We're bidding on a regional water utility's tender for robot cells in its meter workshops, and we need our own gripper for it: a three-jaw centric pneumatic gripper, size 64, that picks up brass meter bodies from inside the bore. Bores are 20 to 26 mm and at least 12 mm deep, bodies weigh up to 2.9 kg. I want 6 mm of travel per jaw, 860 N of total outward grip at 6 bar, a stroke in 0.03 s and centring that repeats within 0.1 mm. The air varies from 4 to 6.5 bar. If it fails, the gripper mustn't drop the body. It also reaches into a drying oven, so count on 100 °C.

It bolts from the front onto the utility's adapter plates: 64 mm round pad, three M5 threads on a 56 mm circle, two 4 mm dowels 56 mm apart. For the first 30 mm nothing but air fittings may stick out past the pad. Above that, stay inside a 95 mm circle, 100 mm tall with fingers, hoses and fittings not counted, and under 800 g. Air comes by hose on M5 fittings up to 13 mm across, or on some plates through two ports 13 mm apart, 25 mm off centre. It has to take their 4 mm round magnetic switches. They'll want other fingers later, swapped without re-centring, and the tender asks that their own people can change seals and worn parts with hand tools.

Figure on 600 a year. Tenders go to the lowest compliant price, so I need a works cost under 350 euros. Remember who we are: a small machining shop, three-axis mills only, and one fitter at a bench with no press.

The designer's answer:

**What the grip has to do**

The worst case is a 2.9 kg body hanging from three fingertips. It weighs 28.4 N. With a pessimistic friction of 0.1, 860 N of grip holds 86 N, three times the weight, and the rest is there for the robot's acceleration. Each finger carries 860 / 3 = 287 N. The harder demand is air failure: something other than air has to keep pushing the jaws outward. At 4 bar, the air must still beat that something to let a body go.

**One piston or three**

Three small radial cylinders would each need 287 / 0.6 = 478 mm² of piston, a 25 mm bore before any friction, plus a linkage to keep them centred. One central piston that drives all three jaws through sloping hooks centres them by geometry. I take that, with one wedge hook on the piston rod.

The slope sets both force and height. At 35° from the axis, a piston stroke of 8.6 mm moves each jaw 8.6 × tan 35° = 6.02 mm. At 45° the stroke drops to 6 mm, but so does the force gain. A 44 mm bore gives 1,521 mm², so 912 N at 6 bar, and the springs add at least 287 N. At 35° that is 1,199 / 0.70 = 1,713 N at the tips without friction, and half of it must survive. At 45° it would be 1,199 N, and 72% would have to survive. I expect friction to take over 40%, so 45° fails. My estimate at 35° is 930 N or more, still to be measured.

**Springs against low air**

A 35° wedge doesn't lock itself, so compression springs under the piston hold the grip. Two nested ones fit in the height: 3 mm wire, 34.5 mm outside, and 2.5 mm wire, 27 mm outside. They are wound in opposite hands so that the coils can't mesh. Together they push 287 N with the jaws open and 421 N closed. The outer one alone would give only 165 N open.

Closing air acts on the bore less the 12 mm rod, 1,407 mm², which makes 563 N at 4 bar. That leaves 142 N over the springs for seal drag. A 40 mm bore would leave 36 N, so 44 mm it is.

**Keeping the finger's moment out of the piston**

With the jaws open, the grip acts about 28 mm above the middle of the hook, so each jaw sees 287 × 28 = 8.0 N·m. Closed, the hook sits lower, the lever grows to about 35 mm and the moment to 10 N·m. Each base jaw therefore has three ribs a side, running in grooves of the housing. With the jaws open, about 19 mm of rib is engaged and the peak bearing pressure from the moment is about 8 MPa. Closed, the whole rib is engaged and the pressure stays about the same. A single pair of ribs would see three times that on an anodised surface. Play is 0.06 mm. The ribs have square flanks, so a plain disc cutter makes the grooves on a three-axis mill.

The hook and the jaws are 16MnCr5, case hardened and ground, because they slide on each other under load. At the closed end only 5.9 mm of each hook's 9.5 mm height overlaps its jaw. At 6.5 bar the normal force is (988 + 421) / 3 / sin 35° = 819 N on 8.7 × 7.2 mm, or 13 MPa. The hook's faces push the jaw out and the wings of its T-head pull it in.

**The housing and what closes it**

The housing is 7075-T6, turned from bar, milled and hard anodised, since both jaws and piston seal slide in it. A die-casting tool at, say, 30,000 euros would add 17 euros a piece over three years, and the bore, guides and grooves would still need machining. At 600 a year and this price, bar wins. The lower body is 64 mm round to suit the pad. The head widens to 76 mm to give the jaws their guide length.

The spring pot closes the cylinder from below, held by three M4 × 25 screws. At 6.5 bar they carry 1,034 N of air and 421 N of springs, 485 N each. Their length comes from the bench: slack springs hold the pot 18.8 mm off, and the screws then already grip by 3.6 mm, five threads. Tightened in turn they draw it home, so no press is needed.

The piston is 7075-T6 too. A PTFE band guides it, a hub inside it seals on the rod, and a bonded magnet ring on its crown works the switches. These sit in two C-slots in the housing wall, open at the base.

**Fingers**

Each finger is 42CrMo4, milled from flat bar, with a hardened tip and a titanium nitride coat against wear. The tip is 10 mm wide and reaches 9.8 mm into the bore. It grips on a ridge about 1.4 mm wide, and a shoulder beside it stops the body's face. With the load right at the top, the root sees 287 × 9.8 = 2.8 N·m. Even an 8 × 5 mm core of that section stays at 84 MPa. The 0.5 mm fillet about doubles that, still far below the steel's yield of some 650 MPa. Two M4 screws hold the finger and two 6 mm sleeves locate it, so other fingers go on without re-centring.

**Air, assembly and service**

Both M5 ports share one flat on the side, offset so that 13 mm fittings clear each other. A riser joins each to a port in the base at the plate's positions. M3 set screws shut the risers when hoses are used. There is no cable except the switches' own. All O-rings are FKM for the oven.

The jaws slide in from outside, and the wedge hook comes down from the front and draws them inward. The piston goes in from below and is screwed to the rod. Springs and pot follow, then the centre cover, sleeves and fingers. Service is the reverse, with hex keys. The pot screws must be slackened evenly, because the springs push for the first 18.8 mm.

**Check against the brief**

- Bores 20 to 26 mm: met. The ridges span 18 mm closed and 30 mm open, and the tips need 9.8 mm of depth. At exactly 30 mm the piston is on its stop and grips nothing.
- Travel 6 mm: missed by 0.05 mm. The hook's play in its slot takes 0.07 of the 6.02 mm, so the pot's stop ring must be 0.2 mm lower.
- Grip 860 N at 6 bar: to be tested; I estimate 930 N or more.
- Payload 2.9 kg: met with air on and the body hanging straight down, if the grip is confirmed: at 4 bar about 640 N still holds 64 N. Held sideways, its weight also tilts it on the tips; that is to be tested.
- No drop without air: missed at full payload. The springs leave an estimated 230 to 350 N at the tips. At 0.1 friction the low end holds 23 N against 28.4 N. A 1 kg body is safe. Holding 2.9 kg with a factor of two would need some 700 N of springs, more than the 563 N of air at 4 bar could close. For heavy bodies the cell needs a pilot-operated check valve at the opening port.
- Air 4 to 6.5 bar: closing at 4 bar isn't shown. The 142 N spare must beat the drag of seals and jaws, still to be measured; if it can't, the springs must be weaker. At 4 bar the push on the hook drops from 1,199 to 895 N, so the grip is a quarter lower than at 6 bar.
- Stroke in 0.03 s: to be tested. Opening sweeps 13 cm³ at 7 bar absolute, about 180 l/min of free air over that time, and the space round the springs adds to it. The piston stops metal on metal, so it may need throttling.
- Centring within 0.1 mm: to be tested. The guide play is taken up the same way at each grip.
- 100 °C: the seals suit it; magnet, glue, threadlocker, grease and switches are to be tested, and the springs' loss of force in the heat worked out.
- Adapter plate and switches: met, with 5.3 mm screw holes and 4 mm dowel holes on the 56 mm circle, and 4.2 mm slots. Round switches must go in from the base before the gripper is bolted on.
- Hose fittings: open. A 13 mm fitting on the lower port just touches the level of the pot's rim, with nothing to spare, so the port flat must run on 1 mm down the pot, and no further than 2 mm, or it cuts into a screw's counterbore.
- Air from below: met only if the plate carries the O-rings, since the base has no seats for them. The utility must be asked; if its plates have none, the pot needs seats. The M3 set screws then come out, and two M5 plugs, which aren't in the parts list, must shut the side ports.
- Pad and envelope: met. The body stays within 64 mm for the first 39.7 mm (30 asked), the open jaws sweep an 84 mm circle (95 allowed), and the height is 86 mm (100 allowed).
- Mass under 800 g: likely but not shown. I estimate 675 to 750 g; the first gripper must be weighed.
- Finger changes and hand-tool service: met; repeat centring after a change is to be tested.
- 350 euros: not costed, which must be done before the bid. Bar stock, square ribs, three identical jaws and fingers, and assembly without a press serve it.

The jaw guides are greased but unsealed. The centre cover keeps most chips off the hook, but with the jaws open about 2 mm of each hook's slot lies outside its edge.

design.py (build123d, millimetres) builds the pieces and their assembly, and ends with product, the parts list, where each made piece names the folder of its shop programs. Its other words: bodies: what moves as one, the first standing still; joins: how the copies of a body hold; joints: a tree, each at 0 in the pose drawn; flexible: thin and springy; stops: copies that meet at the end of a range; loops: pins that close a linkage; springs: their two ends; order: each copy with the way it comes from, and how far; show: about six seconds of the product at work; stands: false if it is held, hung or bolted down; mounted: what a wall, door or bench holds; along: threaded on before the wire is fixed; in_place: wound, tied or threaded where it sits; carries: the load of its use; yearly: how many are made in a year; spec: the ratings, loads, sizes and flows of such a product; aside: pushed off its place meanwhile; drives: what moves each axis; tools: tool points with their payload.

FILE: design.py
"""Three-jaw centric pneumatic gripper, size 64: wedge-hook drive, opening springs, fingers for gripping inside a bore."""
from math import cos, hypot, isclose, pi, radians, sin, tan

from build123d import *


JAW_ANGLES = (270, 30, 150)
SIDE_ANGLES = (90, 210, 330)
EDGE = 0.2
LEAD = 0.3
SEAL_LEAD, SEAL_LEAD_LENGTH = 0.4, 0.8

# Housing, outside; z = 0 on its lower face
HOUSING_H = 53
HEAD_D, HEAD_H, HEAD_FLAT, RIM_CHAMFER = 76, 14.3, 28.5, 0.6
BEVEL, BEVEL_ANGLE = 2, 30
FLANGE_T, FLANGE_FLAT = 6, 32.5
BODY_D = 64
MOUNT_R, MOUNT_D, SCALLOP_D = 28, 5.3, 10  # robot face: three M5 screws on a 56 mm circle
STAR_R, STAR_D = 17.5, 7  # seats for the springs of an optional pressure star
STAR_DEPTH = 20
RECESS_D = 27.2
DOT_AT, DOT_SEAT_D, DOT_D, DOT_T = (-6.2, 22.9), 4.7, 4.4, 1
SENSOR_ANGLES, SENSOR_SLOT_W = (230, 310), 3.7
SENSOR_R, SENSOR_D, SENSOR_FLOOR, SENSOR_LIPS = 29, 4.2, 28.5, 3.2  # C-slot for 4 mm round magnetic switches
WINDOW_W, WINDOW_H = 4.5, 4  # runs on through the pot: a round switch slides in from the base, a flat-sided one turns in between the lips
FLANGE_TOP = HOUSING_H - HEAD_H
BODY_H = FLANGE_TOP - FLANGE_T
SENSOR_DEPTH = FLANGE_TOP - 2
BEVEL_H = BEVEL / tan(radians(BEVEL_ANGLE))

# Cylinder
BORE_D, BORE_DEPTH, ROD_D, FLOOR_T = 44, 26, 12, 6
MOUTH_D, MOUTH_DEPTH, MOUTH_CONE = 45, 7.4, 1  # wider than the piston seal, which passes port A untouched
ROD_SEAL, ROD_GROOVE_D, SEAL_GROOVE_W = (12, 1.5), 14.4, 2
PISTON_STROKE = 8.6
POCKET_W, POCKET_REACH, POCKET_CORNER = 11.5, 21.5, 3.5  # room for the lowered wedge hook
POCKET_FLOOR = BORE_DEPTH + FLOOR_T
ROD_GROOVE_Z = BORE_DEPTH + (FLOOR_T - SEAL_GROOVE_W) / 2

# Air: port A opens, port B closes; both take M5 fittings, and a riser joins each to an M3 port in the base
PORT_X, PORT_A_Z, PORT_B_Z = 6.5, 6.5, 24.5  # room for fittings up to 13 mm across
PORT_FACE, PORT_FLAT_H = 30, BODY_H - 0.5  # one flat seats both gaskets
PORT_THREAD, PORT_DRILLED = 5.2, 6.8  # ISO 16030 M5 ports
PASSAGE_D, PASSAGE_Y, RISER_D, RISER_Y = 2.5, 19, 3, 25
PORTS = [(-PORT_X, PORT_A_Z), (PORT_X, PORT_B_Z)]
RISERS = [(x, -RISER_Y) for x, _ in PORTS]
RISER_DEPTHS = [z - 1 for _, z in PORTS]

# Multi-tooth jaw guide
GUIDE_W, RIB_SPAN = 12, 17.5
GUIDE_DEPTH, GROOVE_SPAN, GUIDE_PLAY = 17, 18, 0.06
RIBS, RIB_T, RIB_PITCH = 3, 1.5, 4.1
GROOVE_END, GROOVE_RUNOUT = 5, 6
RIB_RELIEF = 0.2  # the jaw's flanks bear only above the ribs
GUIDE_LEAD = 0.5  # lead-in all round the mouth of each guide
GUIDE_FLOOR = HOUSING_H - GUIDE_DEPTH

# Centre cover
COVER_D, COVER_T, COVER_SCREW_R, COVER_HOLE_D, COVER_SINK_D = 26.1, 2, 10, 2.7, 5.4
COVER_SCREW_L, COVER_HEAD_D, COVER_KEY = 5, 4.8, 1.5  # DIN 7991 M2.5, head 5 h14
COVER_THREAD, COVER_DRILLED = 3.7, 4.4

# Base jaw; x = 0 at the inner finger screw, +x outward, z = 0 on the guide floor
JAW_OPEN_R, SCREW_PITCH, JAW_END = 23.5, 13, 17.5
JAW_H = GUIDE_DEPTH + 1
JAW_LEAD = 0.4  # chamfer on both ends of every rib, the nose and the heel
RIB_SETBACK = 0.2  # from the sloping face
JAW_STEP, JAW_NOSE, JAW_NOSE_H = -3.8, -13.7, 14.7  # the nose runs under the cover
JAW_THREAD, JAW_DRILLED = 9.2, 10.4
SLEEVE_D, SLEEVE_BORE, SLEEVE_L, SLEEVE_SEAT, SLEEVE_PLAY = 6, 4.2, 3.8, 2, 0.02  # finger face: 6 H7 seats
FINGER_HOLES = [(0, 0), (SCREW_PITCH, 0)]

# Wedge hook; z = 0 under its three arms
WEDGE_ANGLE, HOOK_FOOT_R = 35, 18.2  # slope from the axis, and where the jaw's lips meet the guide floor
LIP_T, HOOK_T, HOOK_W, NECK_W = 2.5, 3, 9, 5  # the T-slot in the jaw
HOOK_PLAY, HOOK_SIDE_PLAY, LIP_ROOM = 0.06, 0.3, 0.5
HOOK_LEAD = 0.5  # lead-in under each T-head and at the top of each T-slot
WEDGE_D, WEDGE_H, WEDGE_FILLET = 40, 9.5, 7.5
ROD_L = 22.5  # the rod is in its bore before the hooks reach the jaws
ROD_PLAY, RELIEF_D, RELIEF_W = 0.09, 11.4, 1.5  # chrome and anodising take half of the play
PILOT_D, PILOT_L, PILOT_PLAY = 8, 2.8, 0.02
ROD_THREAD, ROD_DRILLED, PISTON_SCREW_L = 10.6, 12.5, 12
ARM_ANGLES = (0, 120, 240)
JAW_RATIO = tan(radians(WEDGE_ANGLE))
JAW_STROKE = PISTON_STROKE * JAW_RATIO
JAW_FOOT = HOOK_FOOT_R - JAW_OPEN_R
RIB_STARTS = [JAW_FOOT + RIB_SETBACK - rib * RIB_PITCH * JAW_RATIO for rib in range(RIBS)]
FUNNEL_Z = JAW_NOSE_H - HOOK_LEAD
FUNNEL_END = JAW_FOOT + (LIP_T + HOOK_T) / cos(radians(WEDGE_ANGLE)) - FUNNEL_Z * JAW_RATIO

# Finger, for bores of 18 to 30 mm; x as on the jaw, z = 0 on its underside
FINGER_W, FINGER_T, FINGER_CORNER = 15, 10, 3
FINGER_NOSE, NOSE_W, NOSE_ANGLE = -15.2, 6.2, 30
FINGER_STEP, SHOULDER_H, STEP_FILLET = -8.4, 15.2, 4
TIP_H, TIP_W, TIP_R, TIP_CROWN, TIP_CORNER, TIP_FILLET = 25, 10, 9, -8.5, 1, 0.5
RIDGE_W = 1.6  # the crowned ridge that grips, between two facets
TIP_LEAD, TIP_BREAK, TIP_ANGLE, TIP_RUNOUT = 1, 0.4, 30, 0.15
CBORE_D, CBORE_DEPTH, M4_CLEAR = 8, 6, 4.5
FINGER_SCREW_L, SEAT_RUNOUT = 12, 0.5

# Piston; z = 0 on its lower face
PISTON_H, PISTON_PLAY, PISTON_BOSS_D, PISTON_BOSS_H = 10.5, 0.3, 20, 0.5
PISTON_SEAL, PISTON_GROOVE_D, PISTON_GROOVE_W, PISTON_GROOVE_Z = (40, 2), 40.6, 2.65, 5
BAND_W, BAND_T, BAND_Z, BAND_PLAY, BAND_GAP = 2.5, 1.55, 1.5, 0.06, 1.5  # ISO 10766 guide strip
MAGNET_D, MAGNET_BORE, MAGNET_T, GLUE_GAP = 43, 38, 1.5, 0.25
SPRING_SEAT_D, PISTON_SEAT = 35.4, 7.5  # with room for the coil to swell
HUB_D, HUB_BORE, HUB_GROOVE_Z = 21.4, 12.1, 6  # the hub centres the inner spring and is sealed on the rod
SPRING_GUIDE_D, SPRING_GUIDE_T, M5_CLEAR = 20, 2.5, 5.5
MAGNET_Z = PISTON_H - PISTON_BOSS_H - MAGNET_T
BAND_GROOVE_D = BORE_D - 2 * BAND_T - BAND_PLAY
HUB_FLOOR = PILOT_L + EDGE

# Spring pot; z = 0 on the robot face
POT_H, SPIGOT_H, SPIGOT_PLAY = 7, 4.4, 0.08
POT_SEAL, POT_GROOVE_D, POT_GROOVE_Z = (42, 1.5), 42.6, 8.2
STOP_RING_D, AIR_NOTCH_W = 40, 4
OUTER_SEAT_Z, INNER_SEAT_Z, INNER_SEAT_D = 2.3, 1.5, 27.6
POT_SCREW_R, POT_CBORE_D, POT_CBORE_DEPTH, POT_SCREW_L = 26.5, 7.5, 4.4, 25
POT_THREAD, POT_DRILLED = 24, 25.5  # in the housing
RISER_SEAL, RISER_SEAT_D, RISER_SEAT = (3, 1), 5, 0.8
PLUG_L, PLUG_THREAD = 4, 5
DOWEL_D, DOWEL_L, DOWEL_DEPTH, DOWEL_ANGLE = 3, 8, 4.2, 120  # clocks the pot
DOWEL_FIT = 0.02  # a slip fit, captive between two blind holes
LOCATOR_D, LOCATOR_DEPTH, LOCATOR_ANGLES = 4, 4.5, (0, 180)  # robot face: two 4 H7 dowel holes

# Springs, nested and wound in opposite hands so that they cannot mesh, with closed and ground ends. Together 287 N open and 421 N closed, against 563 N of air at 4 bar.
# Each works between 550 and 830 MPa, which unpeened wire bears for good, and stays 4 mm clear of solid (EN 13906-1 asks 3.7)
OUTER_SPRING = {"wire": 3, "outer": 34.5, "active_coils": 3, "free_length": 46.5, "hand": "right"}
INNER_SPRING = {"wire": 2.5, "outer": 27, "active_coils": 4, "free_length": 46.5, "hand": "left"}

# Metric threads: pitch, and socket head (diameter, key)
PITCH = {2.5: 0.45, 3: 0.5, 4: 0.7, 5: 0.8}
SOCKET_HEAD = {4: (7, 3), 5: (8.5, 4)}
DRILL_POINT, REAM_STOCK, REAM_RUNOUT = 140, 0.2, 0.8

# Heights in the product, jaws open
TOP_Z = POT_H + HOUSING_H
JAW_Z = POT_H + GUIDE_FLOOR
FINGER_Z = JAW_Z + JAW_H
CEILING_Z = POT_H + BORE_DEPTH
PISTON_Z = CEILING_Z - PISTON_H
WEDGE_Z = PISTON_Z + HUB_FLOOR + ROD_L
SPRING_TOP_Z = PISTON_Z + PISTON_SEAT
STOP_Z = PISTON_Z - PISTON_STROKE
SPIGOT_TOP = POT_H + SPIGOT_H
WING_FOOT_R = HOOK_FOOT_R + LIP_T / cos(radians(WEDGE_ANGLE)) - (WEDGE_Z - JAW_Z) * JAW_RATIO

ON_FLOOR = (Align.CENTER, Align.CENTER, Align.MIN)
FROM_LEFT = (Align.MIN, Align.CENTER)


def polar(radius, angle):
    return radius * cos(radians(angle)), radius * sin(radians(angle))


def point_length(d):
    return d / 2 / tan(radians(DRILL_POINT / 2))


def turned(*profile):
    """A body of revolution about z from (radius, z) corners."""
    with BuildPart(mode=Mode.PRIVATE) as body:
        with BuildSketch(Plane.XZ):
            Polygon(*profile, align=None)
        revolve(axis=Axis.Z)
    return body.part


def drilled(d, depth, mouth=0.0):
    """A blind hole along -z with its drill point and a chamfered mouth."""
    rim = [(d / 2 + mouth, 0), (d / 2, -mouth)] if mouth else [(d / 2, 0)]
    return turned((0, 0), *rim, (d / 2, -depth), (0, -depth - point_length(d)))


def reamed(d, depth):
    """A blind dowel hole along -z over its pilot hole."""
    pilot, end = round(d - REAM_STOCK, 1), depth + REAM_RUNOUT
    return turned((0, 0), (d / 2 + LEAD, 0), (d / 2, -LEAD), (d / 2, -depth), (pilot / 2, -depth), (pilot / 2, -end), (0, -end - point_length(pilot)))


def seat(d, depth, mouth=EDGE):
    """A flat-bottomed hole along -z with a chamfered mouth."""
    return turned((0, 0), (d / 2 + mouth, 0), (d / 2, -mouth), (d / 2, -depth), (0, -depth))


def tapped(d, thread, depth):
    """A blind metric thread along -z over its core hole."""
    core = d - PITCH[d]
    return turned((0, 0), (d / 2, 0), (d / 2, -thread), (core / 2, -thread), (core / 2, -depth), (0, -depth - point_length(core)))


def underside(*places, z=0):
    """Places for holes that are drilled upward."""
    return [Location((x, y, z), (180, 0, 0)) for x, y in places]


def hook_plane(x, z):
    """Square to the wedge's slope: its x runs from the face of the jaw's lips into the jaw."""
    return Plane(Location((x, 0, z), (0, -WEDGE_ANGLE, 0)))


def at_guide_mouth(edge):
    """Whether an edge lies where a jaw guide comes out through the rim of the head."""
    x, y, z = edge @ 0.5
    aside = min(abs(x * sin(radians(a)) - y * cos(radians(a))) for a in JAW_ANGLES)
    return isclose(hypot(x, y), HEAD_D / 2, abs_tol=0.01) and aside < GROOVE_SPAN / 2 + EDGE and GUIDE_FLOOR - EDGE < z < HOUSING_H - 2 * RIM_CHAMFER


def make_housing():
    body, head, bore, mouth, rod = BODY_D / 2, HEAD_D / 2, BORE_D / 2, MOUTH_D / 2, ROD_D / 2
    with BuildPart() as housing:
        with BuildSketch(Plane.XZ):
            Polygon((mouth + SEAL_LEAD, 0), (body - LEAD, 0), (body, LEAD), (body, BODY_H), (head, BODY_H),
                    (head, HOUSING_H - RIM_CHAMFER), (head - RIM_CHAMFER, HOUSING_H), (rod, HOUSING_H),
                    (rod, BORE_DEPTH + LEAD), (rod + LEAD, BORE_DEPTH), (bore, BORE_DEPTH),
                    (bore, MOUTH_DEPTH + MOUTH_CONE), (mouth, MOUTH_DEPTH), (mouth, SEAL_LEAD_LENGTH), align=None)
        revolve(axis=Axis.Z)
        with Locations((0, 0, ROD_GROOVE_Z)):
            Cylinder(ROD_GROOVE_D / 2, SEAL_GROOVE_W, align=ON_FLOOR, mode=Mode.SUBTRACT)

        # Three sides: flange flat, ledge, head flat and bevel
        for angle in SIDE_ANGLES:
            with BuildSketch(Plane.XZ.rotated((0, 0, angle))):
                Polygon((FLANGE_FLAT, 0), (HEAD_D, 0), (HEAD_D, HOUSING_H), (HEAD_FLAT - BEVEL, HOUSING_H),
                        (HEAD_FLAT, HOUSING_H - BEVEL_H), (HEAD_FLAT, FLANGE_TOP), (FLANGE_FLAT, FLANGE_TOP), align=None)
            extrude(amount=head, both=True, mode=Mode.SUBTRACT)

        # Jaw guides, their grooves and the wedge pocket
        with BuildSketch(Plane.XY.offset(GUIDE_FLOOR)):
            with PolarLocations(0, 3, JAW_ANGLES[0]):
                Rectangle(HEAD_D, GUIDE_W, align=FROM_LEFT)
        extrude(amount=GUIDE_DEPTH, mode=Mode.SUBTRACT)
        for rib in range(RIBS):
            with BuildSketch(Plane.XY.offset(GUIDE_FLOOR + rib * RIB_PITCH)):
                with PolarLocations(GROOVE_END - GROOVE_RUNOUT + head, 3, JAW_ANGLES[0]):
                    RectangleRounded(HEAD_D, GROOVE_SPAN, GROOVE_RUNOUT)
            extrude(amount=RIB_T, mode=Mode.SUBTRACT)
        chamfer(housing.edges().filter_by(at_guide_mouth), GUIDE_LEAD)
        with BuildSketch(Plane.XY.offset(POCKET_FLOOR)):
            with PolarLocations((POCKET_REACH - POCKET_CORNER) / 2, 3, JAW_ANGLES[0]):
                RectangleRounded(POCKET_REACH + POCKET_CORNER, POCKET_W, POCKET_CORNER)
        extrude(amount=GUIDE_FLOOR - POCKET_FLOOR, mode=Mode.SUBTRACT)
        with Locations((0, 0, POCKET_FLOOR - LEAD)):
            Cone(rod, rod + LEAD, LEAD, align=ON_FLOOR, mode=Mode.SUBTRACT)

        # Top face
        with Locations((0, 0, HOUSING_H)):
            add(seat(RECESS_D, COVER_T), mode=Mode.SUBTRACT)
            with PolarLocations(MOUNT_R, 3, SIDE_ANGLES[0]):
                add(seat(SCALLOP_D, HEAD_H), mode=Mode.SUBTRACT)
                Box(SCALLOP_D, SCALLOP_D, HEAD_H, align=(*FROM_LEFT, Align.MAX), mode=Mode.SUBTRACT)
            with PolarLocations(STAR_R, 3, SIDE_ANGLES[0]):
                add(drilled(STAR_D, STAR_DEPTH, EDGE / 2), mode=Mode.SUBTRACT)
            with Locations(DOT_AT):
                add(seat(DOT_SEAT_D, DOT_T + EDGE), mode=Mode.SUBTRACT)
        with Locations([(*polar(MOUNT_R, a), FLANGE_TOP) for a in SIDE_ANGLES]):
            add(seat(MOUNT_D, FLANGE_TOP), mode=Mode.SUBTRACT)
        with Locations([(*polar(COVER_SCREW_R, a), HOUSING_H - COVER_T) for a in SIDE_ANGLES]):
            add(tapped(2.5, COVER_THREAD, COVER_DRILLED), mode=Mode.SUBTRACT)

        # Sensor slots: entry window, lips, and the notch in the flange
        for angle in SENSOR_ANGLES:
            with BuildSketch(Plane.YZ.rotated((0, 0, angle)).offset(SENSOR_FLOOR)):
                SlotCenterToCenter(2 * WINDOW_H, WINDOW_W, rotation=90)
                Rectangle(SENSOR_LIPS, 2 * BODY_H)
                with Locations((0, BODY_H + FLANGE_T / 2)):
                    SlotCenterToCenter(FLANGE_T, SENSOR_SLOT_W, rotation=90)
            extrude(amount=head - SENSOR_FLOOR, mode=Mode.SUBTRACT)
            with Locations(underside(polar(SENSOR_R, angle))):
                add(drilled(WINDOW_W, WINDOW_H), mode=Mode.SUBTRACT)
                add(drilled(SENSOR_D, SENSOR_DEPTH), mode=Mode.SUBTRACT)

        # Lower face
        with Locations(underside(*[polar(POT_SCREW_R, a) for a in JAW_ANGLES])):
            add(tapped(4, POT_THREAD, POT_DRILLED), mode=Mode.SUBTRACT)
        with Locations(underside(polar(POT_SCREW_R, DOWEL_ANGLE))):
            add(reamed(DOWEL_D + DOWEL_FIT, DOWEL_DEPTH), mode=Mode.SUBTRACT)

        # Air ports on their flat, passages and risers
        with Locations((0, -PORT_FACE, 0)):
            Box(BODY_D, body - PORT_FACE + 1, PORT_FLAT_H, align=(Align.CENTER, Align.MAX, Align.MIN), mode=Mode.SUBTRACT)
        for (x, z), depth in zip(PORTS, RISER_DEPTHS):
            with Locations(Location((x, -PORT_FACE, z), (90, 0, 0))):
                add(tapped(5, PORT_THREAD, PORT_DRILLED), mode=Mode.SUBTRACT)
                add(drilled(PASSAGE_D, PORT_FACE - PASSAGE_Y), mode=Mode.SUBTRACT)
            with Locations(underside((x, -RISER_Y))):
                add(drilled(RISER_D, depth), mode=Mode.SUBTRACT)
    return housing.part


def make_spring_pot():
    body, spigot, groove = BODY_D / 2, (MOUTH_D - SPIGOT_PLAY) / 2, POT_GROOVE_D / 2
    outer, inner = SPRING_SEAT_D / 2, INNER_SEAT_D / 2
    with BuildPart() as pot:
        with BuildSketch(Plane.XZ):
            Polygon((0, 0), (body - RIM_CHAMFER, 0), (body, RIM_CHAMFER), (body, POT_H - LEAD), (body - LEAD, POT_H), (spigot, POT_H),
                    (spigot, POT_GROOVE_Z), (groove, POT_GROOVE_Z), (groove, POT_GROOVE_Z + SEAL_GROOVE_W), (spigot, POT_GROOVE_Z + SEAL_GROOVE_W),
                    (spigot, SPIGOT_TOP - LEAD), (spigot - LEAD, SPIGOT_TOP), (STOP_RING_D / 2, SPIGOT_TOP), (STOP_RING_D / 2, STOP_Z),
                    (outer + LEAD, STOP_Z), (outer, STOP_Z - LEAD), (outer, OUTER_SEAT_Z), (inner + LEAD, OUTER_SEAT_Z),
                    (inner, OUTER_SEAT_Z - LEAD), (inner, INNER_SEAT_Z), (0, INNER_SEAT_Z), align=None)
        revolve(axis=Axis.Z)

        # Notches let the air under the piston while it sits on the stop ring
        with BuildSketch(Plane.XY.offset(SPIGOT_TOP)):
            with PolarLocations(0, 3, JAW_ANGLES[0]):
                Rectangle(body, AIR_NOTCH_W, align=FROM_LEFT)
        extrude(amount=STOP_Z - SPIGOT_TOP, mode=Mode.SUBTRACT)

        with BuildSketch():
            with Locations([Location(polar(SENSOR_R, a), a) for a in SENSOR_ANGLES]):
                Circle(WINDOW_W / 2)
                Rectangle(WINDOW_W, WINDOW_W, align=FROM_LEFT)
            with PolarLocations(MOUNT_R, 3, SIDE_ANGLES[0]):
                Circle(MOUNT_D / 2)
            with PolarLocations(POT_SCREW_R, 3, JAW_ANGLES[0]):
                Circle(M4_CLEAR / 2)
        extrude(amount=POT_H, mode=Mode.SUBTRACT)
        with Locations(underside(*[polar(POT_SCREW_R, a) for a in JAW_ANGLES])):
            add(seat(POT_CBORE_D, POT_CBORE_DEPTH), mode=Mode.SUBTRACT)
        with Locations(underside(*[polar(MOUNT_R, a) for a in LOCATOR_ANGLES])):
            add(reamed(LOCATOR_D, LOCATOR_DEPTH), mode=Mode.SUBTRACT)
        with Locations(underside(*RISERS)):
            add(tapped(3, PLUG_THREAD, POT_H), mode=Mode.SUBTRACT)
        with Locations([(x, y, POT_H - RISER_SEAT) for x, y in RISERS]):
            Cylinder(RISER_SEAT_D / 2, RISER_SEAT, align=ON_FLOOR, mode=Mode.SUBTRACT)
        with Locations((*polar(POT_SCREW_R, DOWEL_ANGLE), POT_H)):
            add(reamed(DOWEL_D + DOWEL_FIT, DOWEL_DEPTH), mode=Mode.SUBTRACT)
    return pot.part


def make_piston():
    rim, step, crown = (BORE_D - PISTON_PLAY) / 2, (MAGNET_BORE - GLUE_GAP) / 2, PISTON_H - PISTON_BOSS_H
    pocket, hub, socket, pilot = SPRING_SEAT_D / 2, HUB_D / 2, HUB_BORE / 2, PILOT_D / 2
    with BuildPart() as piston:
        with BuildSketch(Plane.XZ):
            Polygon((pilot, 0), (rim - LEAD, 0), (rim, LEAD), (rim, MAGNET_Z - LEAD), (rim - LEAD, MAGNET_Z), (step, MAGNET_Z),
                    (step, crown - LEAD), (step - LEAD, crown), (PISTON_BOSS_D / 2 + PISTON_BOSS_H, crown), (PISTON_BOSS_D / 2, PISTON_H),
                    (socket + LEAD, PISTON_H), (socket, PISTON_H - LEAD), (socket, HUB_FLOOR), (pilot + LEAD, HUB_FLOOR),
                    (pilot, HUB_FLOOR - LEAD), align=None)

            # Spring seat round the hub
            Polygon((hub - LEAD, 0), (pocket + LEAD, 0), (pocket, LEAD), (pocket, PISTON_SEAT), (hub, PISTON_SEAT), (hub, LEAD),
                    align=None, mode=Mode.SUBTRACT)

            # Grooves for the guide band, the piston seal and the hub seal
            with Locations((BAND_GROOVE_D / 2, BAND_Z)):
                Rectangle(rim, BAND_W, align=Align.MIN, mode=Mode.SUBTRACT)
            with Locations((PISTON_GROOVE_D / 2, PISTON_GROOVE_Z)):
                Rectangle(rim, PISTON_GROOVE_W, align=Align.MIN, mode=Mode.SUBTRACT)
            with Locations((0, HUB_GROOVE_Z)):
                Rectangle(ROD_GROOVE_D / 2, SEAL_GROOVE_W, align=Align.MIN, mode=Mode.SUBTRACT)
        revolve(axis=Axis.Z)
    return piston.part


def wedge_plan():
    """The three arms of the wedge hook, seen from above."""
    with BuildSketch(mode=Mode.PRIVATE) as plan:
        with PolarLocations(0, 3):
            Rectangle(WEDGE_D, HOOK_W - HOOK_SIDE_PLAY, align=FROM_LEFT)
        fillet(plan.vertices().sort_by_distance((0, 0, 0))[:3], WEDGE_FILLET)
        Circle(WEDGE_D / 2, mode=Mode.INTERSECT)
    return plan.sketch


def make_wedge_hook():
    rod, pilot, end = (ROD_D - ROD_PLAY) / 2, (PILOT_D - PILOT_PLAY) / 2, -ROD_L - PILOT_L
    with BuildPart() as wedge:
        extrude(wedge_plan(), amount=WEDGE_H)

        # Each arm ends in a sloping T-head: its face pushes the jaw out, its wings pull it in
        for angle in ARM_ANGLES:
            with BuildSketch(Plane(Rot(0, 0, angle) * hook_plane(HOOK_FOOT_R, JAW_Z - WEDGE_Z).location)):
                with Locations((LIP_T + HOOK_T - HOOK_PLAY / 2, 0)):
                    Rectangle(WEDGE_H, GUIDE_W, align=FROM_LEFT)
                with Locations((-LIP_ROOM, (NECK_W - HOOK_SIDE_PLAY) / 2)):
                    Rectangle(LIP_ROOM + LIP_T + HOOK_PLAY / 2, HOOK_T, align=Align.MIN)
                mirror(about=Plane.XZ)
            extrude(amount=WEDGE_D, both=True, mode=Mode.SUBTRACT)
        sole = wedge.faces().sort_by(Axis.Z)[0]
        chamfer([edge for edge in sole.edges() if (edge @ 0.5).length > WING_FOOT_R + HOOK_LEAD], HOOK_LEAD)

        with BuildSketch(Plane.XZ):
            Polygon((0, 0), (0, end), (pilot - LEAD, end), (pilot, end + LEAD), (pilot, -ROD_L), (rod - SEAL_LEAD, -ROD_L),
                    (rod, SEAL_LEAD_LENGTH - ROD_L), (rod, -RELIEF_W), (RELIEF_D / 2, -RELIEF_W), (RELIEF_D / 2, 0), align=None)
        revolve(axis=Axis.Z)
        with Locations(underside((0, 0), z=end)):
            add(tapped(5, ROD_THREAD, ROD_DRILLED), mode=Mode.SUBTRACT)
    return wedge.part


def rib_pair(length):
    """A left and a right guide rib along +x, chamfered all round at both ends."""
    with BuildPart(mode=Mode.PRIVATE) as ribs:
        Box(length, RIB_SPAN, RIB_T - GUIDE_PLAY, align=(*FROM_LEFT, Align.CENTER))
        chamfer(ribs.edges().filter_by(Axis.X, reverse=True), JAW_LEAD)
    return ribs.part


def make_base_jaw():
    lift = GUIDE_PLAY / 2
    with BuildPart() as jaw:
        with BuildSketch(Plane.YZ.offset(JAW_NOSE)):
            with Locations((0, lift)):
                Rectangle(GUIDE_W - 2 * RIB_RELIEF, JAW_H - lift, align=(Align.CENTER, Align.MIN))
            with Locations((0, JAW_H)):
                Rectangle(GUIDE_W - GUIDE_PLAY, JAW_H - RIBS * RIB_PITCH - lift, align=(Align.CENTER, Align.MAX))
        extrude(amount=JAW_END - JAW_NOSE)
        heel = jaw.edges().group_by(Axis.X)[-1].sort_by(Axis.Z)
        chamfer([heel[0], heel[-1]], JAW_LEAD)

        # Lead-in of the nose, the ribs, and the step under the cover
        with BuildSketch() as plan:
            with Locations((JAW_NOSE, 0)):
                Rectangle(JAW_END - JAW_NOSE, GUIDE_W - GUIDE_PLAY, align=FROM_LEFT)
            chamfer(plan.vertices().group_by(Axis.X)[0], JAW_LEAD)
        extrude(amount=JAW_H, mode=Mode.INTERSECT)
        for rib, start in enumerate(RIB_STARTS):
            with Locations((start, 0, RIB_T / 2 + rib * RIB_PITCH)):
                add(rib_pair(JAW_END - start))
        with Locations((JAW_NOSE, 0, JAW_NOSE_H)):
            Box(JAW_STEP - JAW_NOSE, RIB_SPAN, JAW_H, align=(*FROM_LEFT, Align.MIN), mode=Mode.SUBTRACT)

        # Sloping inner face with the T-slot for the hook
        with BuildSketch(hook_plane(JAW_FOOT, 0)):
            Rectangle(JAW_H, 2 * RIB_SPAN, align=(Align.MAX, Align.CENTER))
            Rectangle(LIP_T, NECK_W, align=FROM_LEFT)
            with Locations((LIP_T, 0)):
                Rectangle(HOOK_T, HOOK_W, align=FROM_LEFT)
        extrude(amount=2 * JAW_H, both=True, mode=Mode.SUBTRACT)

        # The funnel that leads the hook into the slot
        with BuildSketch(Plane.XY.offset(FUNNEL_Z)):
            with Locations((FUNNEL_END, 0)):
                Rectangle(HOOK_W, HOOK_W, align=(Align.MAX, Align.CENTER))
        extrude(amount=HOOK_LEAD, taper=-45, mode=Mode.SUBTRACT)

        with Locations([(x, y, JAW_H) for x, y in FINGER_HOLES]):
            add(seat(SLEEVE_D, SLEEVE_SEAT, LEAD), mode=Mode.SUBTRACT)
            add(tapped(4, JAW_THREAD, JAW_DRILLED), mode=Mode.SUBTRACT)
    return jaw.part


def nose_at(y):
    """Where the slanted faces of a finger's nose reach the half width y."""
    return FINGER_NOSE + (y - NOSE_W / 2) * tan(radians(NOSE_ANGLE))


def finger_plan():
    side = FINGER_W / 2
    half = [(JAW_END, side - FINGER_CORNER), (JAW_END - FINGER_CORNER, side), (nose_at(side), side), (FINGER_NOSE, NOSE_W / 2)]
    with BuildSketch(mode=Mode.PRIVATE) as plan:
        Polygon(*half, *[(x, -y) for x, y in reversed(half)], align=None)
    return plan.sketch


def tip_plan():
    """The gripping post: two facets rise to a crowned ridge, and the three closed ridges lie on one circle."""
    side, ridge = TIP_W / 2, RIDGE_W / 2
    flank, crest = (TIP_CROWN - TIP_R + (TIP_R ** 2 - y ** 2) ** 0.5 for y in (side, ridge))
    half = [(crest, ridge), (flank, side), (nose_at(side) - TIP_RUNOUT, side), (FINGER_NOSE - TIP_RUNOUT, NOSE_W / 2)]
    with BuildSketch(mode=Mode.PRIVATE) as plan:
        with BuildLine():
            Polyline(*half, *[(x, -y) for x, y in reversed(half)])
            ThreePointArc((crest, -ridge), (TIP_CROWN, 0), (crest, ridge))
        make_face()
        fillet(plan.vertices(), TIP_CORNER)
    return plan.sketch


def make_finger():
    slope = tan(radians(TIP_ANGLE))
    with BuildPart() as finger:
        Box(3 * JAW_END, 2 * FINGER_W, SHOULDER_H, align=ON_FLOOR)
        extrude(tip_plan(), amount=TIP_H)
        shoulder = finger.faces().filter_by(Plane.XY).sort_by(Axis.Z)[1]
        fillet(shoulder.inner_wires()[0].edges(), TIP_FILLET)
        top = finger.faces().sort_by(Axis.Z)[-1]
        chamfer(top.edges(), TIP_BREAK, TIP_BREAK / slope, reference=top)
        extrude(finger_plan(), amount=2 * TIP_H, mode=Mode.INTERSECT)

        with BuildSketch(Plane.XZ):
            with Locations((FINGER_STEP, FINGER_T)):
                RectangleRounded(2 * JAW_END, TIP_H, STEP_FILLET, align=Align.MIN)
        extrude(amount=FINGER_W, both=True, mode=Mode.SUBTRACT)
        back = finger.faces().filter_by(Plane.XY).sort_by(Axis.Z)[1]
        chamfer(back.edges().sort_by(Axis.X)[-3:], EDGE)

        # The cone that leads the tip into a bore
        with BuildSketch(Plane.XZ):
            with Locations((TIP_CROWN - TIP_LEAD, TIP_H)):
                Polygon((-slope, 1), (3 * slope, -3), (3 * slope, 1), align=None)
        revolve(axis=Axis((TIP_CROWN - TIP_R, 0, 0), (0, 0, 1)), mode=Mode.SUBTRACT)

        with Locations([(x, y, FINGER_T) for x, y in FINGER_HOLES]):
            Hole(M4_CLEAR / 2)
            add(seat(CBORE_D, CBORE_DEPTH), mode=Mode.SUBTRACT)
        with Locations(underside(*FINGER_HOLES)):
            add(seat(SLEEVE_D - REAM_STOCK, SLEEVE_SEAT + SEAT_RUNOUT), mode=Mode.SUBTRACT)
            add(seat(SLEEVE_D, SLEEVE_SEAT, LEAD), mode=Mode.SUBTRACT)
    return finger.part


def make_centre_cover():
    with BuildPart() as cover:
        Cylinder(COVER_D / 2, COVER_T, align=ON_FLOOR)
        with Locations([(*polar(COVER_SCREW_R, a), COVER_T) for a in SIDE_ANGLES]):
            CounterSinkHole(COVER_HOLE_D / 2, COVER_SINK_D / 2, counter_sink_angle=90)
    return cover.part


def make_version_plug():
    with BuildPart() as plug:
        Cylinder(DOT_D / 2, DOT_T, align=ON_FLOOR)
    return plug.part


def ring(outside, bore, length, lead=0.0):
    with BuildPart() as piece:
        Cylinder(outside / 2, length, align=ON_FLOOR)
        if lead:
            chamfer(piece.edges().filter_by(GeomType.CIRCLE), lead)
        Hole(bore / 2)
    return piece.part


def make_centring_sleeve():
    return ring(SLEEVE_D - SLEEVE_PLAY, SLEEVE_BORE, SLEEVE_L, LEAD)


def make_spring_guide():
    return ring(SPRING_GUIDE_D, M5_CLEAR, SPRING_GUIDE_T, LEAD)


def make_guide_band():
    with BuildPart() as band:
        Cylinder(BAND_GROOVE_D / 2 + BAND_T, BAND_W - 2 * BAND_PLAY, align=ON_FLOOR)
        Hole(BAND_GROOVE_D / 2)
        Box(BORE_D, BAND_GAP, BAND_W, align=(*FROM_LEFT, Align.MIN), mode=Mode.SUBTRACT)
    return band.part


def make_magnet_ring():
    return ring(MAGNET_D, MAGNET_BORE, MAGNET_T)


def make_outer_spring():
    return ring(OUTER_SPRING["outer"], OUTER_SPRING["outer"] - 2 * OUTER_SPRING["wire"], SPRING_TOP_Z - OUTER_SEAT_Z)


def make_inner_spring():
    return ring(INNER_SPRING["outer"], INNER_SPRING["outer"] - 2 * INNER_SPRING["wire"], SPRING_TOP_Z - INNER_SEAT_Z)


def make_o_ring(bore, cord):
    with BuildPart() as seal:
        Torus((bore + cord) / 2, cord / 2)
    return seal.part


def make_cap_screw(d, length):
    head, key = SOCKET_HEAD[d]
    with BuildPart() as screw:
        Cylinder(head / 2, d, align=ON_FLOOR)
        with Locations((0, 0, -length)):
            Cylinder(d / 2, length, align=ON_FLOOR)
        rims = screw.edges().filter_by(GeomType.CIRCLE).sort_by(Axis.Z)
        chamfer([rims[0], rims[-1]], d / 10)
        with BuildSketch(Plane.XY.offset(d)):
            RegularPolygon(key / 2, 6, major_radius=False)
        extrude(amount=-0.55 * d, mode=Mode.SUBTRACT)
    return screw.part


def make_cover_screw(d=2.5):
    with BuildPart() as screw:
        with BuildSketch(Plane.XZ):
            Polygon((0, 0), (0, -COVER_SCREW_L), (d / 2 - LEAD, -COVER_SCREW_L), (d / 2, LEAD - COVER_SCREW_L), (d / 2, (d - COVER_SINK_D) / 2),
                    (COVER_HEAD_D / 2, (COVER_HEAD_D - COVER_SINK_D) / 2), (COVER_HEAD_D / 2, 0), align=None)
        revolve(axis=Axis.Z)
        with BuildSketch():
            RegularPolygon(COVER_KEY / 2, 6, major_radius=False)
        extrude(amount=-d / 2, mode=Mode.SUBTRACT)
    return screw.part


def make_port_plug(d=3):
    with BuildPart() as plug:
        with Locations((0, 0, -PLUG_L)):
            Cylinder(d / 2, PLUG_L, align=ON_FLOOR)
        chamfer(plug.edges().sort_by(Axis.Z)[0], LEAD)
        with BuildSketch():
            RegularPolygon(d / 4, 6, major_radius=False)
        extrude(amount=-d / 2, mode=Mode.SUBTRACT)
    return plug.part


def make_dowel():
    with BuildPart() as dowel:
        Cylinder(DOWEL_D / 2, DOWEL_L, align=ON_FLOOR)
        chamfer(dowel.edges().filter_by(GeomType.CIRCLE), LEAD)
    return dowel.part


def on_jaws(z, places=((0, 0),)):
    return [Rot(0, 0, angle) * Pos(JAW_OPEN_R + x, y, z) for angle in JAW_ANGLES for x, y in places]


if __name__ == "__main__":
    jaw, finger, sleeve = make_base_jaw(), make_finger(), make_centring_sleeve()
    finger_screw, pot_screw = make_cap_screw(4, FINGER_SCREW_L), make_cap_screw(4, POT_SCREW_L)
    cover_screw, port_plug, riser_seal = make_cover_screw(), make_port_plug(), make_o_ring(*RISER_SEAL)
    assembly = Compound(children=[
        Location((0, 0, POT_H)) * make_housing(),  # Housing-1
        Location((0, 0, 0)) * make_spring_pot(),  # Spring pot-1
        Location((0, 0, PISTON_Z)) * make_piston(),  # Piston-1
        Location((0, 0, WEDGE_Z), JAW_ANGLES[0]) * make_wedge_hook(),  # Wedge hook-1
        *[place * jaw for place in on_jaws(JAW_Z)],  # Base jaw
        *[place * finger for place in on_jaws(FINGER_Z)],  # Finger
        *[place * sleeve for place in on_jaws(FINGER_Z - SLEEVE_SEAT, FINGER_HOLES)],  # Centring sleeve
        *[place * finger_screw for place in on_jaws(FINGER_Z + FINGER_T - CBORE_DEPTH, FINGER_HOLES)],  # Finger screw
        Location((0, 0, TOP_Z - COVER_T)) * make_centre_cover(),  # Centre cover-1
        *[Location((*polar(COVER_SCREW_R, a), TOP_Z)) * cover_screw for a in SIDE_ANGLES],  # Cover screw
        Location((*DOT_AT, TOP_Z - EDGE - DOT_T)) * make_version_plug(),  # Version plug-1
        Location((0, 0, OUTER_SEAT_Z)) * make_outer_spring(),  # Outer spring-1
        Location((0, 0, INNER_SEAT_Z)) * make_inner_spring(),  # Inner spring-1
        Location((0, 0, PISTON_Z - SPRING_GUIDE_T)) * make_spring_guide(),  # Spring guide-1
        Location((0, 0, PISTON_Z - SPRING_GUIDE_T), (180, 0, 0)) * make_cap_screw(5, PISTON_SCREW_L),  # Piston screw-1
        Location((0, 0, PISTON_Z + MAGNET_Z)) * make_magnet_ring(),  # Magnet ring-1
        Location((0, 0, PISTON_Z + PISTON_GROOVE_Z + PISTON_GROOVE_W / 2)) * make_o_ring(*PISTON_SEAL),  # Piston seal-1
        Location((0, 0, PISTON_Z + BAND_Z + BAND_PLAY)) * make_guide_band(),  # Guide band-1
        Location((0, 0, PISTON_Z + HUB_GROOVE_Z + SEAL_GROOVE_W / 2)) * make_o_ring(*ROD_SEAL),  # Hub seal-1
        Location((0, 0, POT_H + ROD_GROOVE_Z + SEAL_GROOVE_W / 2)) * make_o_ring(*ROD_SEAL),  # Rod seal-1
        Location((0, 0, POT_GROOVE_Z + SEAL_GROOVE_W / 2)) * make_o_ring(*POT_SEAL),  # Pot seal-1
        *[Location((x, y, POT_H - RISER_SEAT / 2)) * riser_seal for x, y in RISERS],  # Riser seal
        *[place * pot_screw for place in underside(*[polar(POT_SCREW_R, a) for a in JAW_ANGLES], z=POT_CBORE_DEPTH)],  # Pot screw
        *[place * port_plug for place in underside(*RISERS, z=EDGE)],  # Port plug
        Location((*polar(POT_SCREW_R, DOWEL_ANGLE), POT_H - DOWEL_DEPTH)) * make_dowel(),  # Dowel-1
    ])

BAR, MOST_BAR, PAYLOAD_KG, STROKE_SECONDS = 6, 6.5, 2.9, 0.03
PISTON_AREA = pi / 4 * BORE_D ** 2
RING_AREA = PISTON_AREA - pi / 4 * ROD_D ** 2
GRIP_R, GRIP_Z = JAW_OPEN_R + TIP_CROWN, FINGER_Z + (SHOULDER_H + TIP_H) / 2
HOOK_MIDDLE_R = HOOK_FOOT_R + (LIP_T + HOOK_T / 2) / cos(radians(WEDGE_ANGLE)) - (WEDGE_Z + WEDGE_H / 2 - JAW_Z) * JAW_RATIO
GRIP_NEWTONS = 860  # the three jaws together, opening at 6 bar with the springs
UP, DOWN = [0, 0, 1], [0, 0, -1]
JAWS = list(enumerate(JAW_ANGLES, 1))


def copies(name, count):
    return [f"{name}-{k}" for k in range(1, count + 1)]


def fkm(size):
    return {"bought": "ORING {}x{}".format(*size), "material": "rubber FKM", "finish": "black rubber"}


ANODISED = {"material": "aluminium 7075-T6", "finish": "#a39570 anodised aluminium"}
CASE_HARDENED = {"material": "case-hardening steel 16MnCr5", "finish": "steel"}  # greased at assembly

product = {
    "name": "Three-jaw centric pneumatic gripper, size 64",
    "yearly": 600,
    "pieces": {
        "Housing": {"folder": "housing", **ANODISED},
        "Spring pot": {"folder": "spring_pot", **ANODISED},
        "Piston": {"folder": "piston", **ANODISED},
        "Wedge hook": {"folder": "wedge_hook", **CASE_HARDENED},
        "Base jaw": {"folder": "base_jaw", **CASE_HARDENED},
        "Finger": {"folder": "finger", "material": "alloy steel 42CrMo4", "finish": "#cfa95a titanium nitride coated steel"},
        "Centring sleeve": {"folder": "centring_sleeve", "material": "alloy steel 42CrMo4", "finish": "blackened steel"},
        "Centre cover": {"folder": "centre_cover", "material": "stainless steel 304", "finish": "stainless steel"},
        "Version plug": {"folder": "version_plug", "material": "PC", "finish": "#3f7fcf plastic"},
        "Outer spring": {"folder": "outer_spring", "material": "spring steel", "finish": "steel"},
        "Inner spring": {"folder": "inner_spring", "material": "spring steel", "finish": "steel"},
        "Spring guide": {"folder": "spring_guide", "material": "free-cutting steel 11SMnPb30", "finish": "blackened steel"},
        "Finger screw": {"bought": f"ISO4762 M4x{FINGER_SCREW_L}", "finish": "blackened steel"},
        "Pot screw": {"bought": f"ISO4762 M4x{POT_SCREW_L}", "finish": "blackened steel"},
        "Piston screw": {"bought": f"ISO4762 M5x{PISTON_SCREW_L}", "finish": "blackened steel"},
        "Cover screw": {"bought": f"countersunk socket screw DIN 7991 M2.5x{COVER_SCREW_L} A2", "material": "stainless steel 304",
                        "finish": "stainless steel", "grams": 0.25,
                        "threads": [{"male": True, "d": 2.5, "pitch": PITCH[2.5], "from": [0, 0, -1.5], "to": [0, 0, -COVER_SCREW_L]}]},
        "Port plug": {"bought": f"ISO4026 M3x{PLUG_L}", "finish": "blackened steel"},
        "Dowel": {"bought": f"ISO2338 {DOWEL_D}x{DOWEL_L}"},
        "Magnet ring": {"bought": f"bonded ring magnet {MAGNET_D} x {MAGNET_BORE} x {MAGNET_T}", "material": "bonded NdFeB",
                        "finish": "dark grey plastic", "grams": 2.9},  # a cylinder magnet, ordered to size
        "Piston seal": fkm(PISTON_SEAL),
        "Guide band": {"bought": f"piston guide strip {BAND_W} x {BAND_T}, carbon-filled PTFE, cut for a {BORE_D} mm bore", "material": "PTFE",
                       "finish": "dark grey plastic", "grams": 1, "flexible": True},
        "Rod seal": fkm(ROD_SEAL),
        "Hub seal": fkm(ROD_SEAL),
        "Pot seal": fkm(POT_SEAL),
        "Riser seal": fkm(RISER_SEAL),
    },
    "bodies": {
        "housing": ["Housing-1"],
        "piston": ["Piston-1", "Wedge hook-1", "Spring guide-1", "Piston screw-1", "Magnet ring-1", "Piston seal-1", "Guide band-1", "Hub seal-1"],
        **{f"jaw {k}": [f"Base jaw-{k}", f"Finger-{k}", *[f"{name}-{n}" for name in ("Centring sleeve", "Finger screw") for n in (2 * k - 1, 2 * k)]]
           for k, _ in JAWS},
    },
    "joins": [["Magnet ring-1", "Piston-1", "glue"], ["Version plug-1", "Housing-1", "glue"]],
    "joints": [
        {"name": "piston", "type": "slide", "on": "housing", "moves": "piston", "at": [0, 0, CEILING_Z + FLOOR_T / 2], "axis": UP, "range": [-PISTON_STROKE, 0]},
        *[{"name": f"jaw {k}", "type": "slide", "on": "housing", "moves": f"jaw {k}", "at": [*polar(JAW_OPEN_R, a), JAW_Z + RIB_PITCH],
           "axis": [*polar(1, a), 0], "range": [-JAW_STROKE, 0]} for k, a in JAWS],
    ],
    "loops": [{"between": [f"jaw {k}", "piston"], "type": "slot", "at": [*polar(HOOK_MIDDLE_R, a), WEDGE_Z + WEDGE_H / 2],
               "axis": [*polar(1, a + 90), 0], "along": [*polar(-JAW_RATIO, a), 1]} for k, a in JAWS],
    "stops": [{"joint": "piston", "at": 0, "between": ["Piston-1", "Housing-1"]},
              {"joint": "piston", "at": -PISTON_STROKE, "between": ["Piston-1", "Spring pot-1"]}],
    # Without air the springs alone keep 230 to 350 N of grip at the tips, after friction and seal drag: enough for 1 kg, not for the rated payload
    "springs": [{"copy": copy, "from": ["housing", [0, 0, z]], "to": ["piston", [0, 0, SPRING_TOP_Z]]}
                for copy, z in (("Outer spring-1", OUTER_SEAT_Z), ("Inner spring-1", INNER_SEAT_Z))],
    # Supply: air at 4 to 6.5 bar from the robot's 5/2 valve to ports A and B. The gripper has no electric part, rail or cable.
    # Rated is the closing stroke at 6 bar and peak the opening stroke at 6.5 bar, both without the springs
    "drives": [{"joint": "piston", "by": ["Housing-1", "Piston-1"], "rated": round(RING_AREA * BAR / 10),
                "peak": round(PISTON_AREA * MOST_BAR / 10), "speed": round(PISTON_STROKE / STROKE_SECONDS)}],
    "tools": [{"on": "Finger-1", "at": [*polar(GRIP_R, JAW_ANGLES[0]), GRIP_Z], "payload_kg": PAYLOAD_KG}],
    "stands": False,
    "mounted": ["Spring pot-1"],
    "carries": [{"on": copies("Finger", 3), "newtons": round(PAYLOAD_KG * 9.81)}],
    "order": [
        {"put": ["Housing-1"]},
        {"put": ["Rod seal-1"], "from": DOWN, "travel": 30},
        *[{"put": [f"Base jaw-{k}"], "from": [*polar(1, a), 0], "travel": 35} for k, a in JAWS],
        # The jaws wait 5 to 7 mm beyond open. The rod finds its bore, then the hooks find the funnels and draw the jaws in as they sink;
        {"put": ["Wedge hook-1"], "from": UP, "travel": 42, "aside": {f"Base jaw-{k}": [*polar(11, a), 0] for k, a in JAWS}},
        {"group": "piston", "steps": [
            {"put": ["Piston-1"]},
            {"put": ["Magnet ring-1", "Hub seal-1"], "from": UP, "travel": 10},
            {"put": ["Piston seal-1"], "from": UP, "travel": 10},
            {"put": ["Guide band-1"], "in_place": "wound"}]},
        {"put": ["@piston"], "from": DOWN, "travel": 30},
        {"put": ["Spring guide-1"], "from": DOWN, "travel": 30},
        {"put": ["Piston screw-1"], "from": DOWN, "travel": 35},
        {"put": ["Outer spring-1", "Inner spring-1"], "from": DOWN, "travel": 30},
        {"group": "pot", "steps": [
            {"put": ["Spring pot-1"]},
            {"put": ["Pot seal-1", "Dowel-1", *copies("Riser seal", 2)], "from": UP, "travel": 15},
            {"put": copies("Port plug", 2), "from": DOWN, "travel": 10}]},
        # The slack springs hold the pot 19 mm off, where its screws already grip by five threads: tightened in turn, they draw it home without a press
        {"put": ["@pot"], "from": DOWN, "travel": 30},
        {"put": copies("Pot screw", 3), "from": DOWN, "travel": 35},
        {"put": ["Centre cover-1", "Version plug-1"], "from": UP, "travel": 10},
        {"put": copies("Cover screw", 3), "from": UP, "travel": 10},
        {"put": copies("Centring sleeve", 6), "from": UP, "travel": 10},
        {"put": copies("Finger", 3), "from": UP, "travel": 10},
        {"put": copies("Finger screw", 6), "from": UP, "travel": 35},
    ],
    "show": [{"move": {"piston": -PISTON_STROKE}, "seconds": 1.3}, {"move": {"piston": -2}, "seconds": 1.2},
             {"move": {"piston": -2}, "seconds": 0.8}, {"move": {"piston": -PISTON_STROKE}, "seconds": 1.2},
             {"move": {"piston": 0}, "seconds": 1.5}],
    "spec": {
        "grams": 675,  # an estimate: 540 g for the gripper, and 135 g for the fingers with their screws
        "size": [None, None, FINGER_Z + TIP_H],
        "mates": [["Spring pot-1", f"PCD {2 * MOUNT_R}"], ["Housing-1", "M5"]],
        "work": [{"drive": "piston", "by": "fluid", "out": "jaw 1", "travel": 6, "newtons": round(GRIP_NEWTONS / 3), "rated": round(PISTON_AREA * BAR / 10)}],
        "loads": [{"in": "Housing-1", "bar": MOST_BAR}, {"in": "Spring pot-1", "bar": MOST_BAR},
                  *[{"on": f"Finger-{k}", "newtons": round(GRIP_NEWTONS / 3), "way": [*polar(-1, a), 0], "at": [*polar(GRIP_R, a), GRIP_Z]} for k, a in JAWS]],
        "flows": [{"of": "air", "bar": BAR, "in": [-PORT_X, 1 - PORT_FACE, POT_H + PORT_A_Z], "out": [0, 0, POT_H], "open": {"piston": 0}, "bore": 1.5},
                  {"of": "air", "bar": BAR, "in": [PORT_X, 1 - PORT_FACE, POT_H + PORT_B_Z], "out": [0, PASSAGE_Y, CEILING_Z - PISTON_BOSS_H / 2],
                   "open": {"piston": -PISTON_STROKE}, "bore": 1.5}],
    },
}
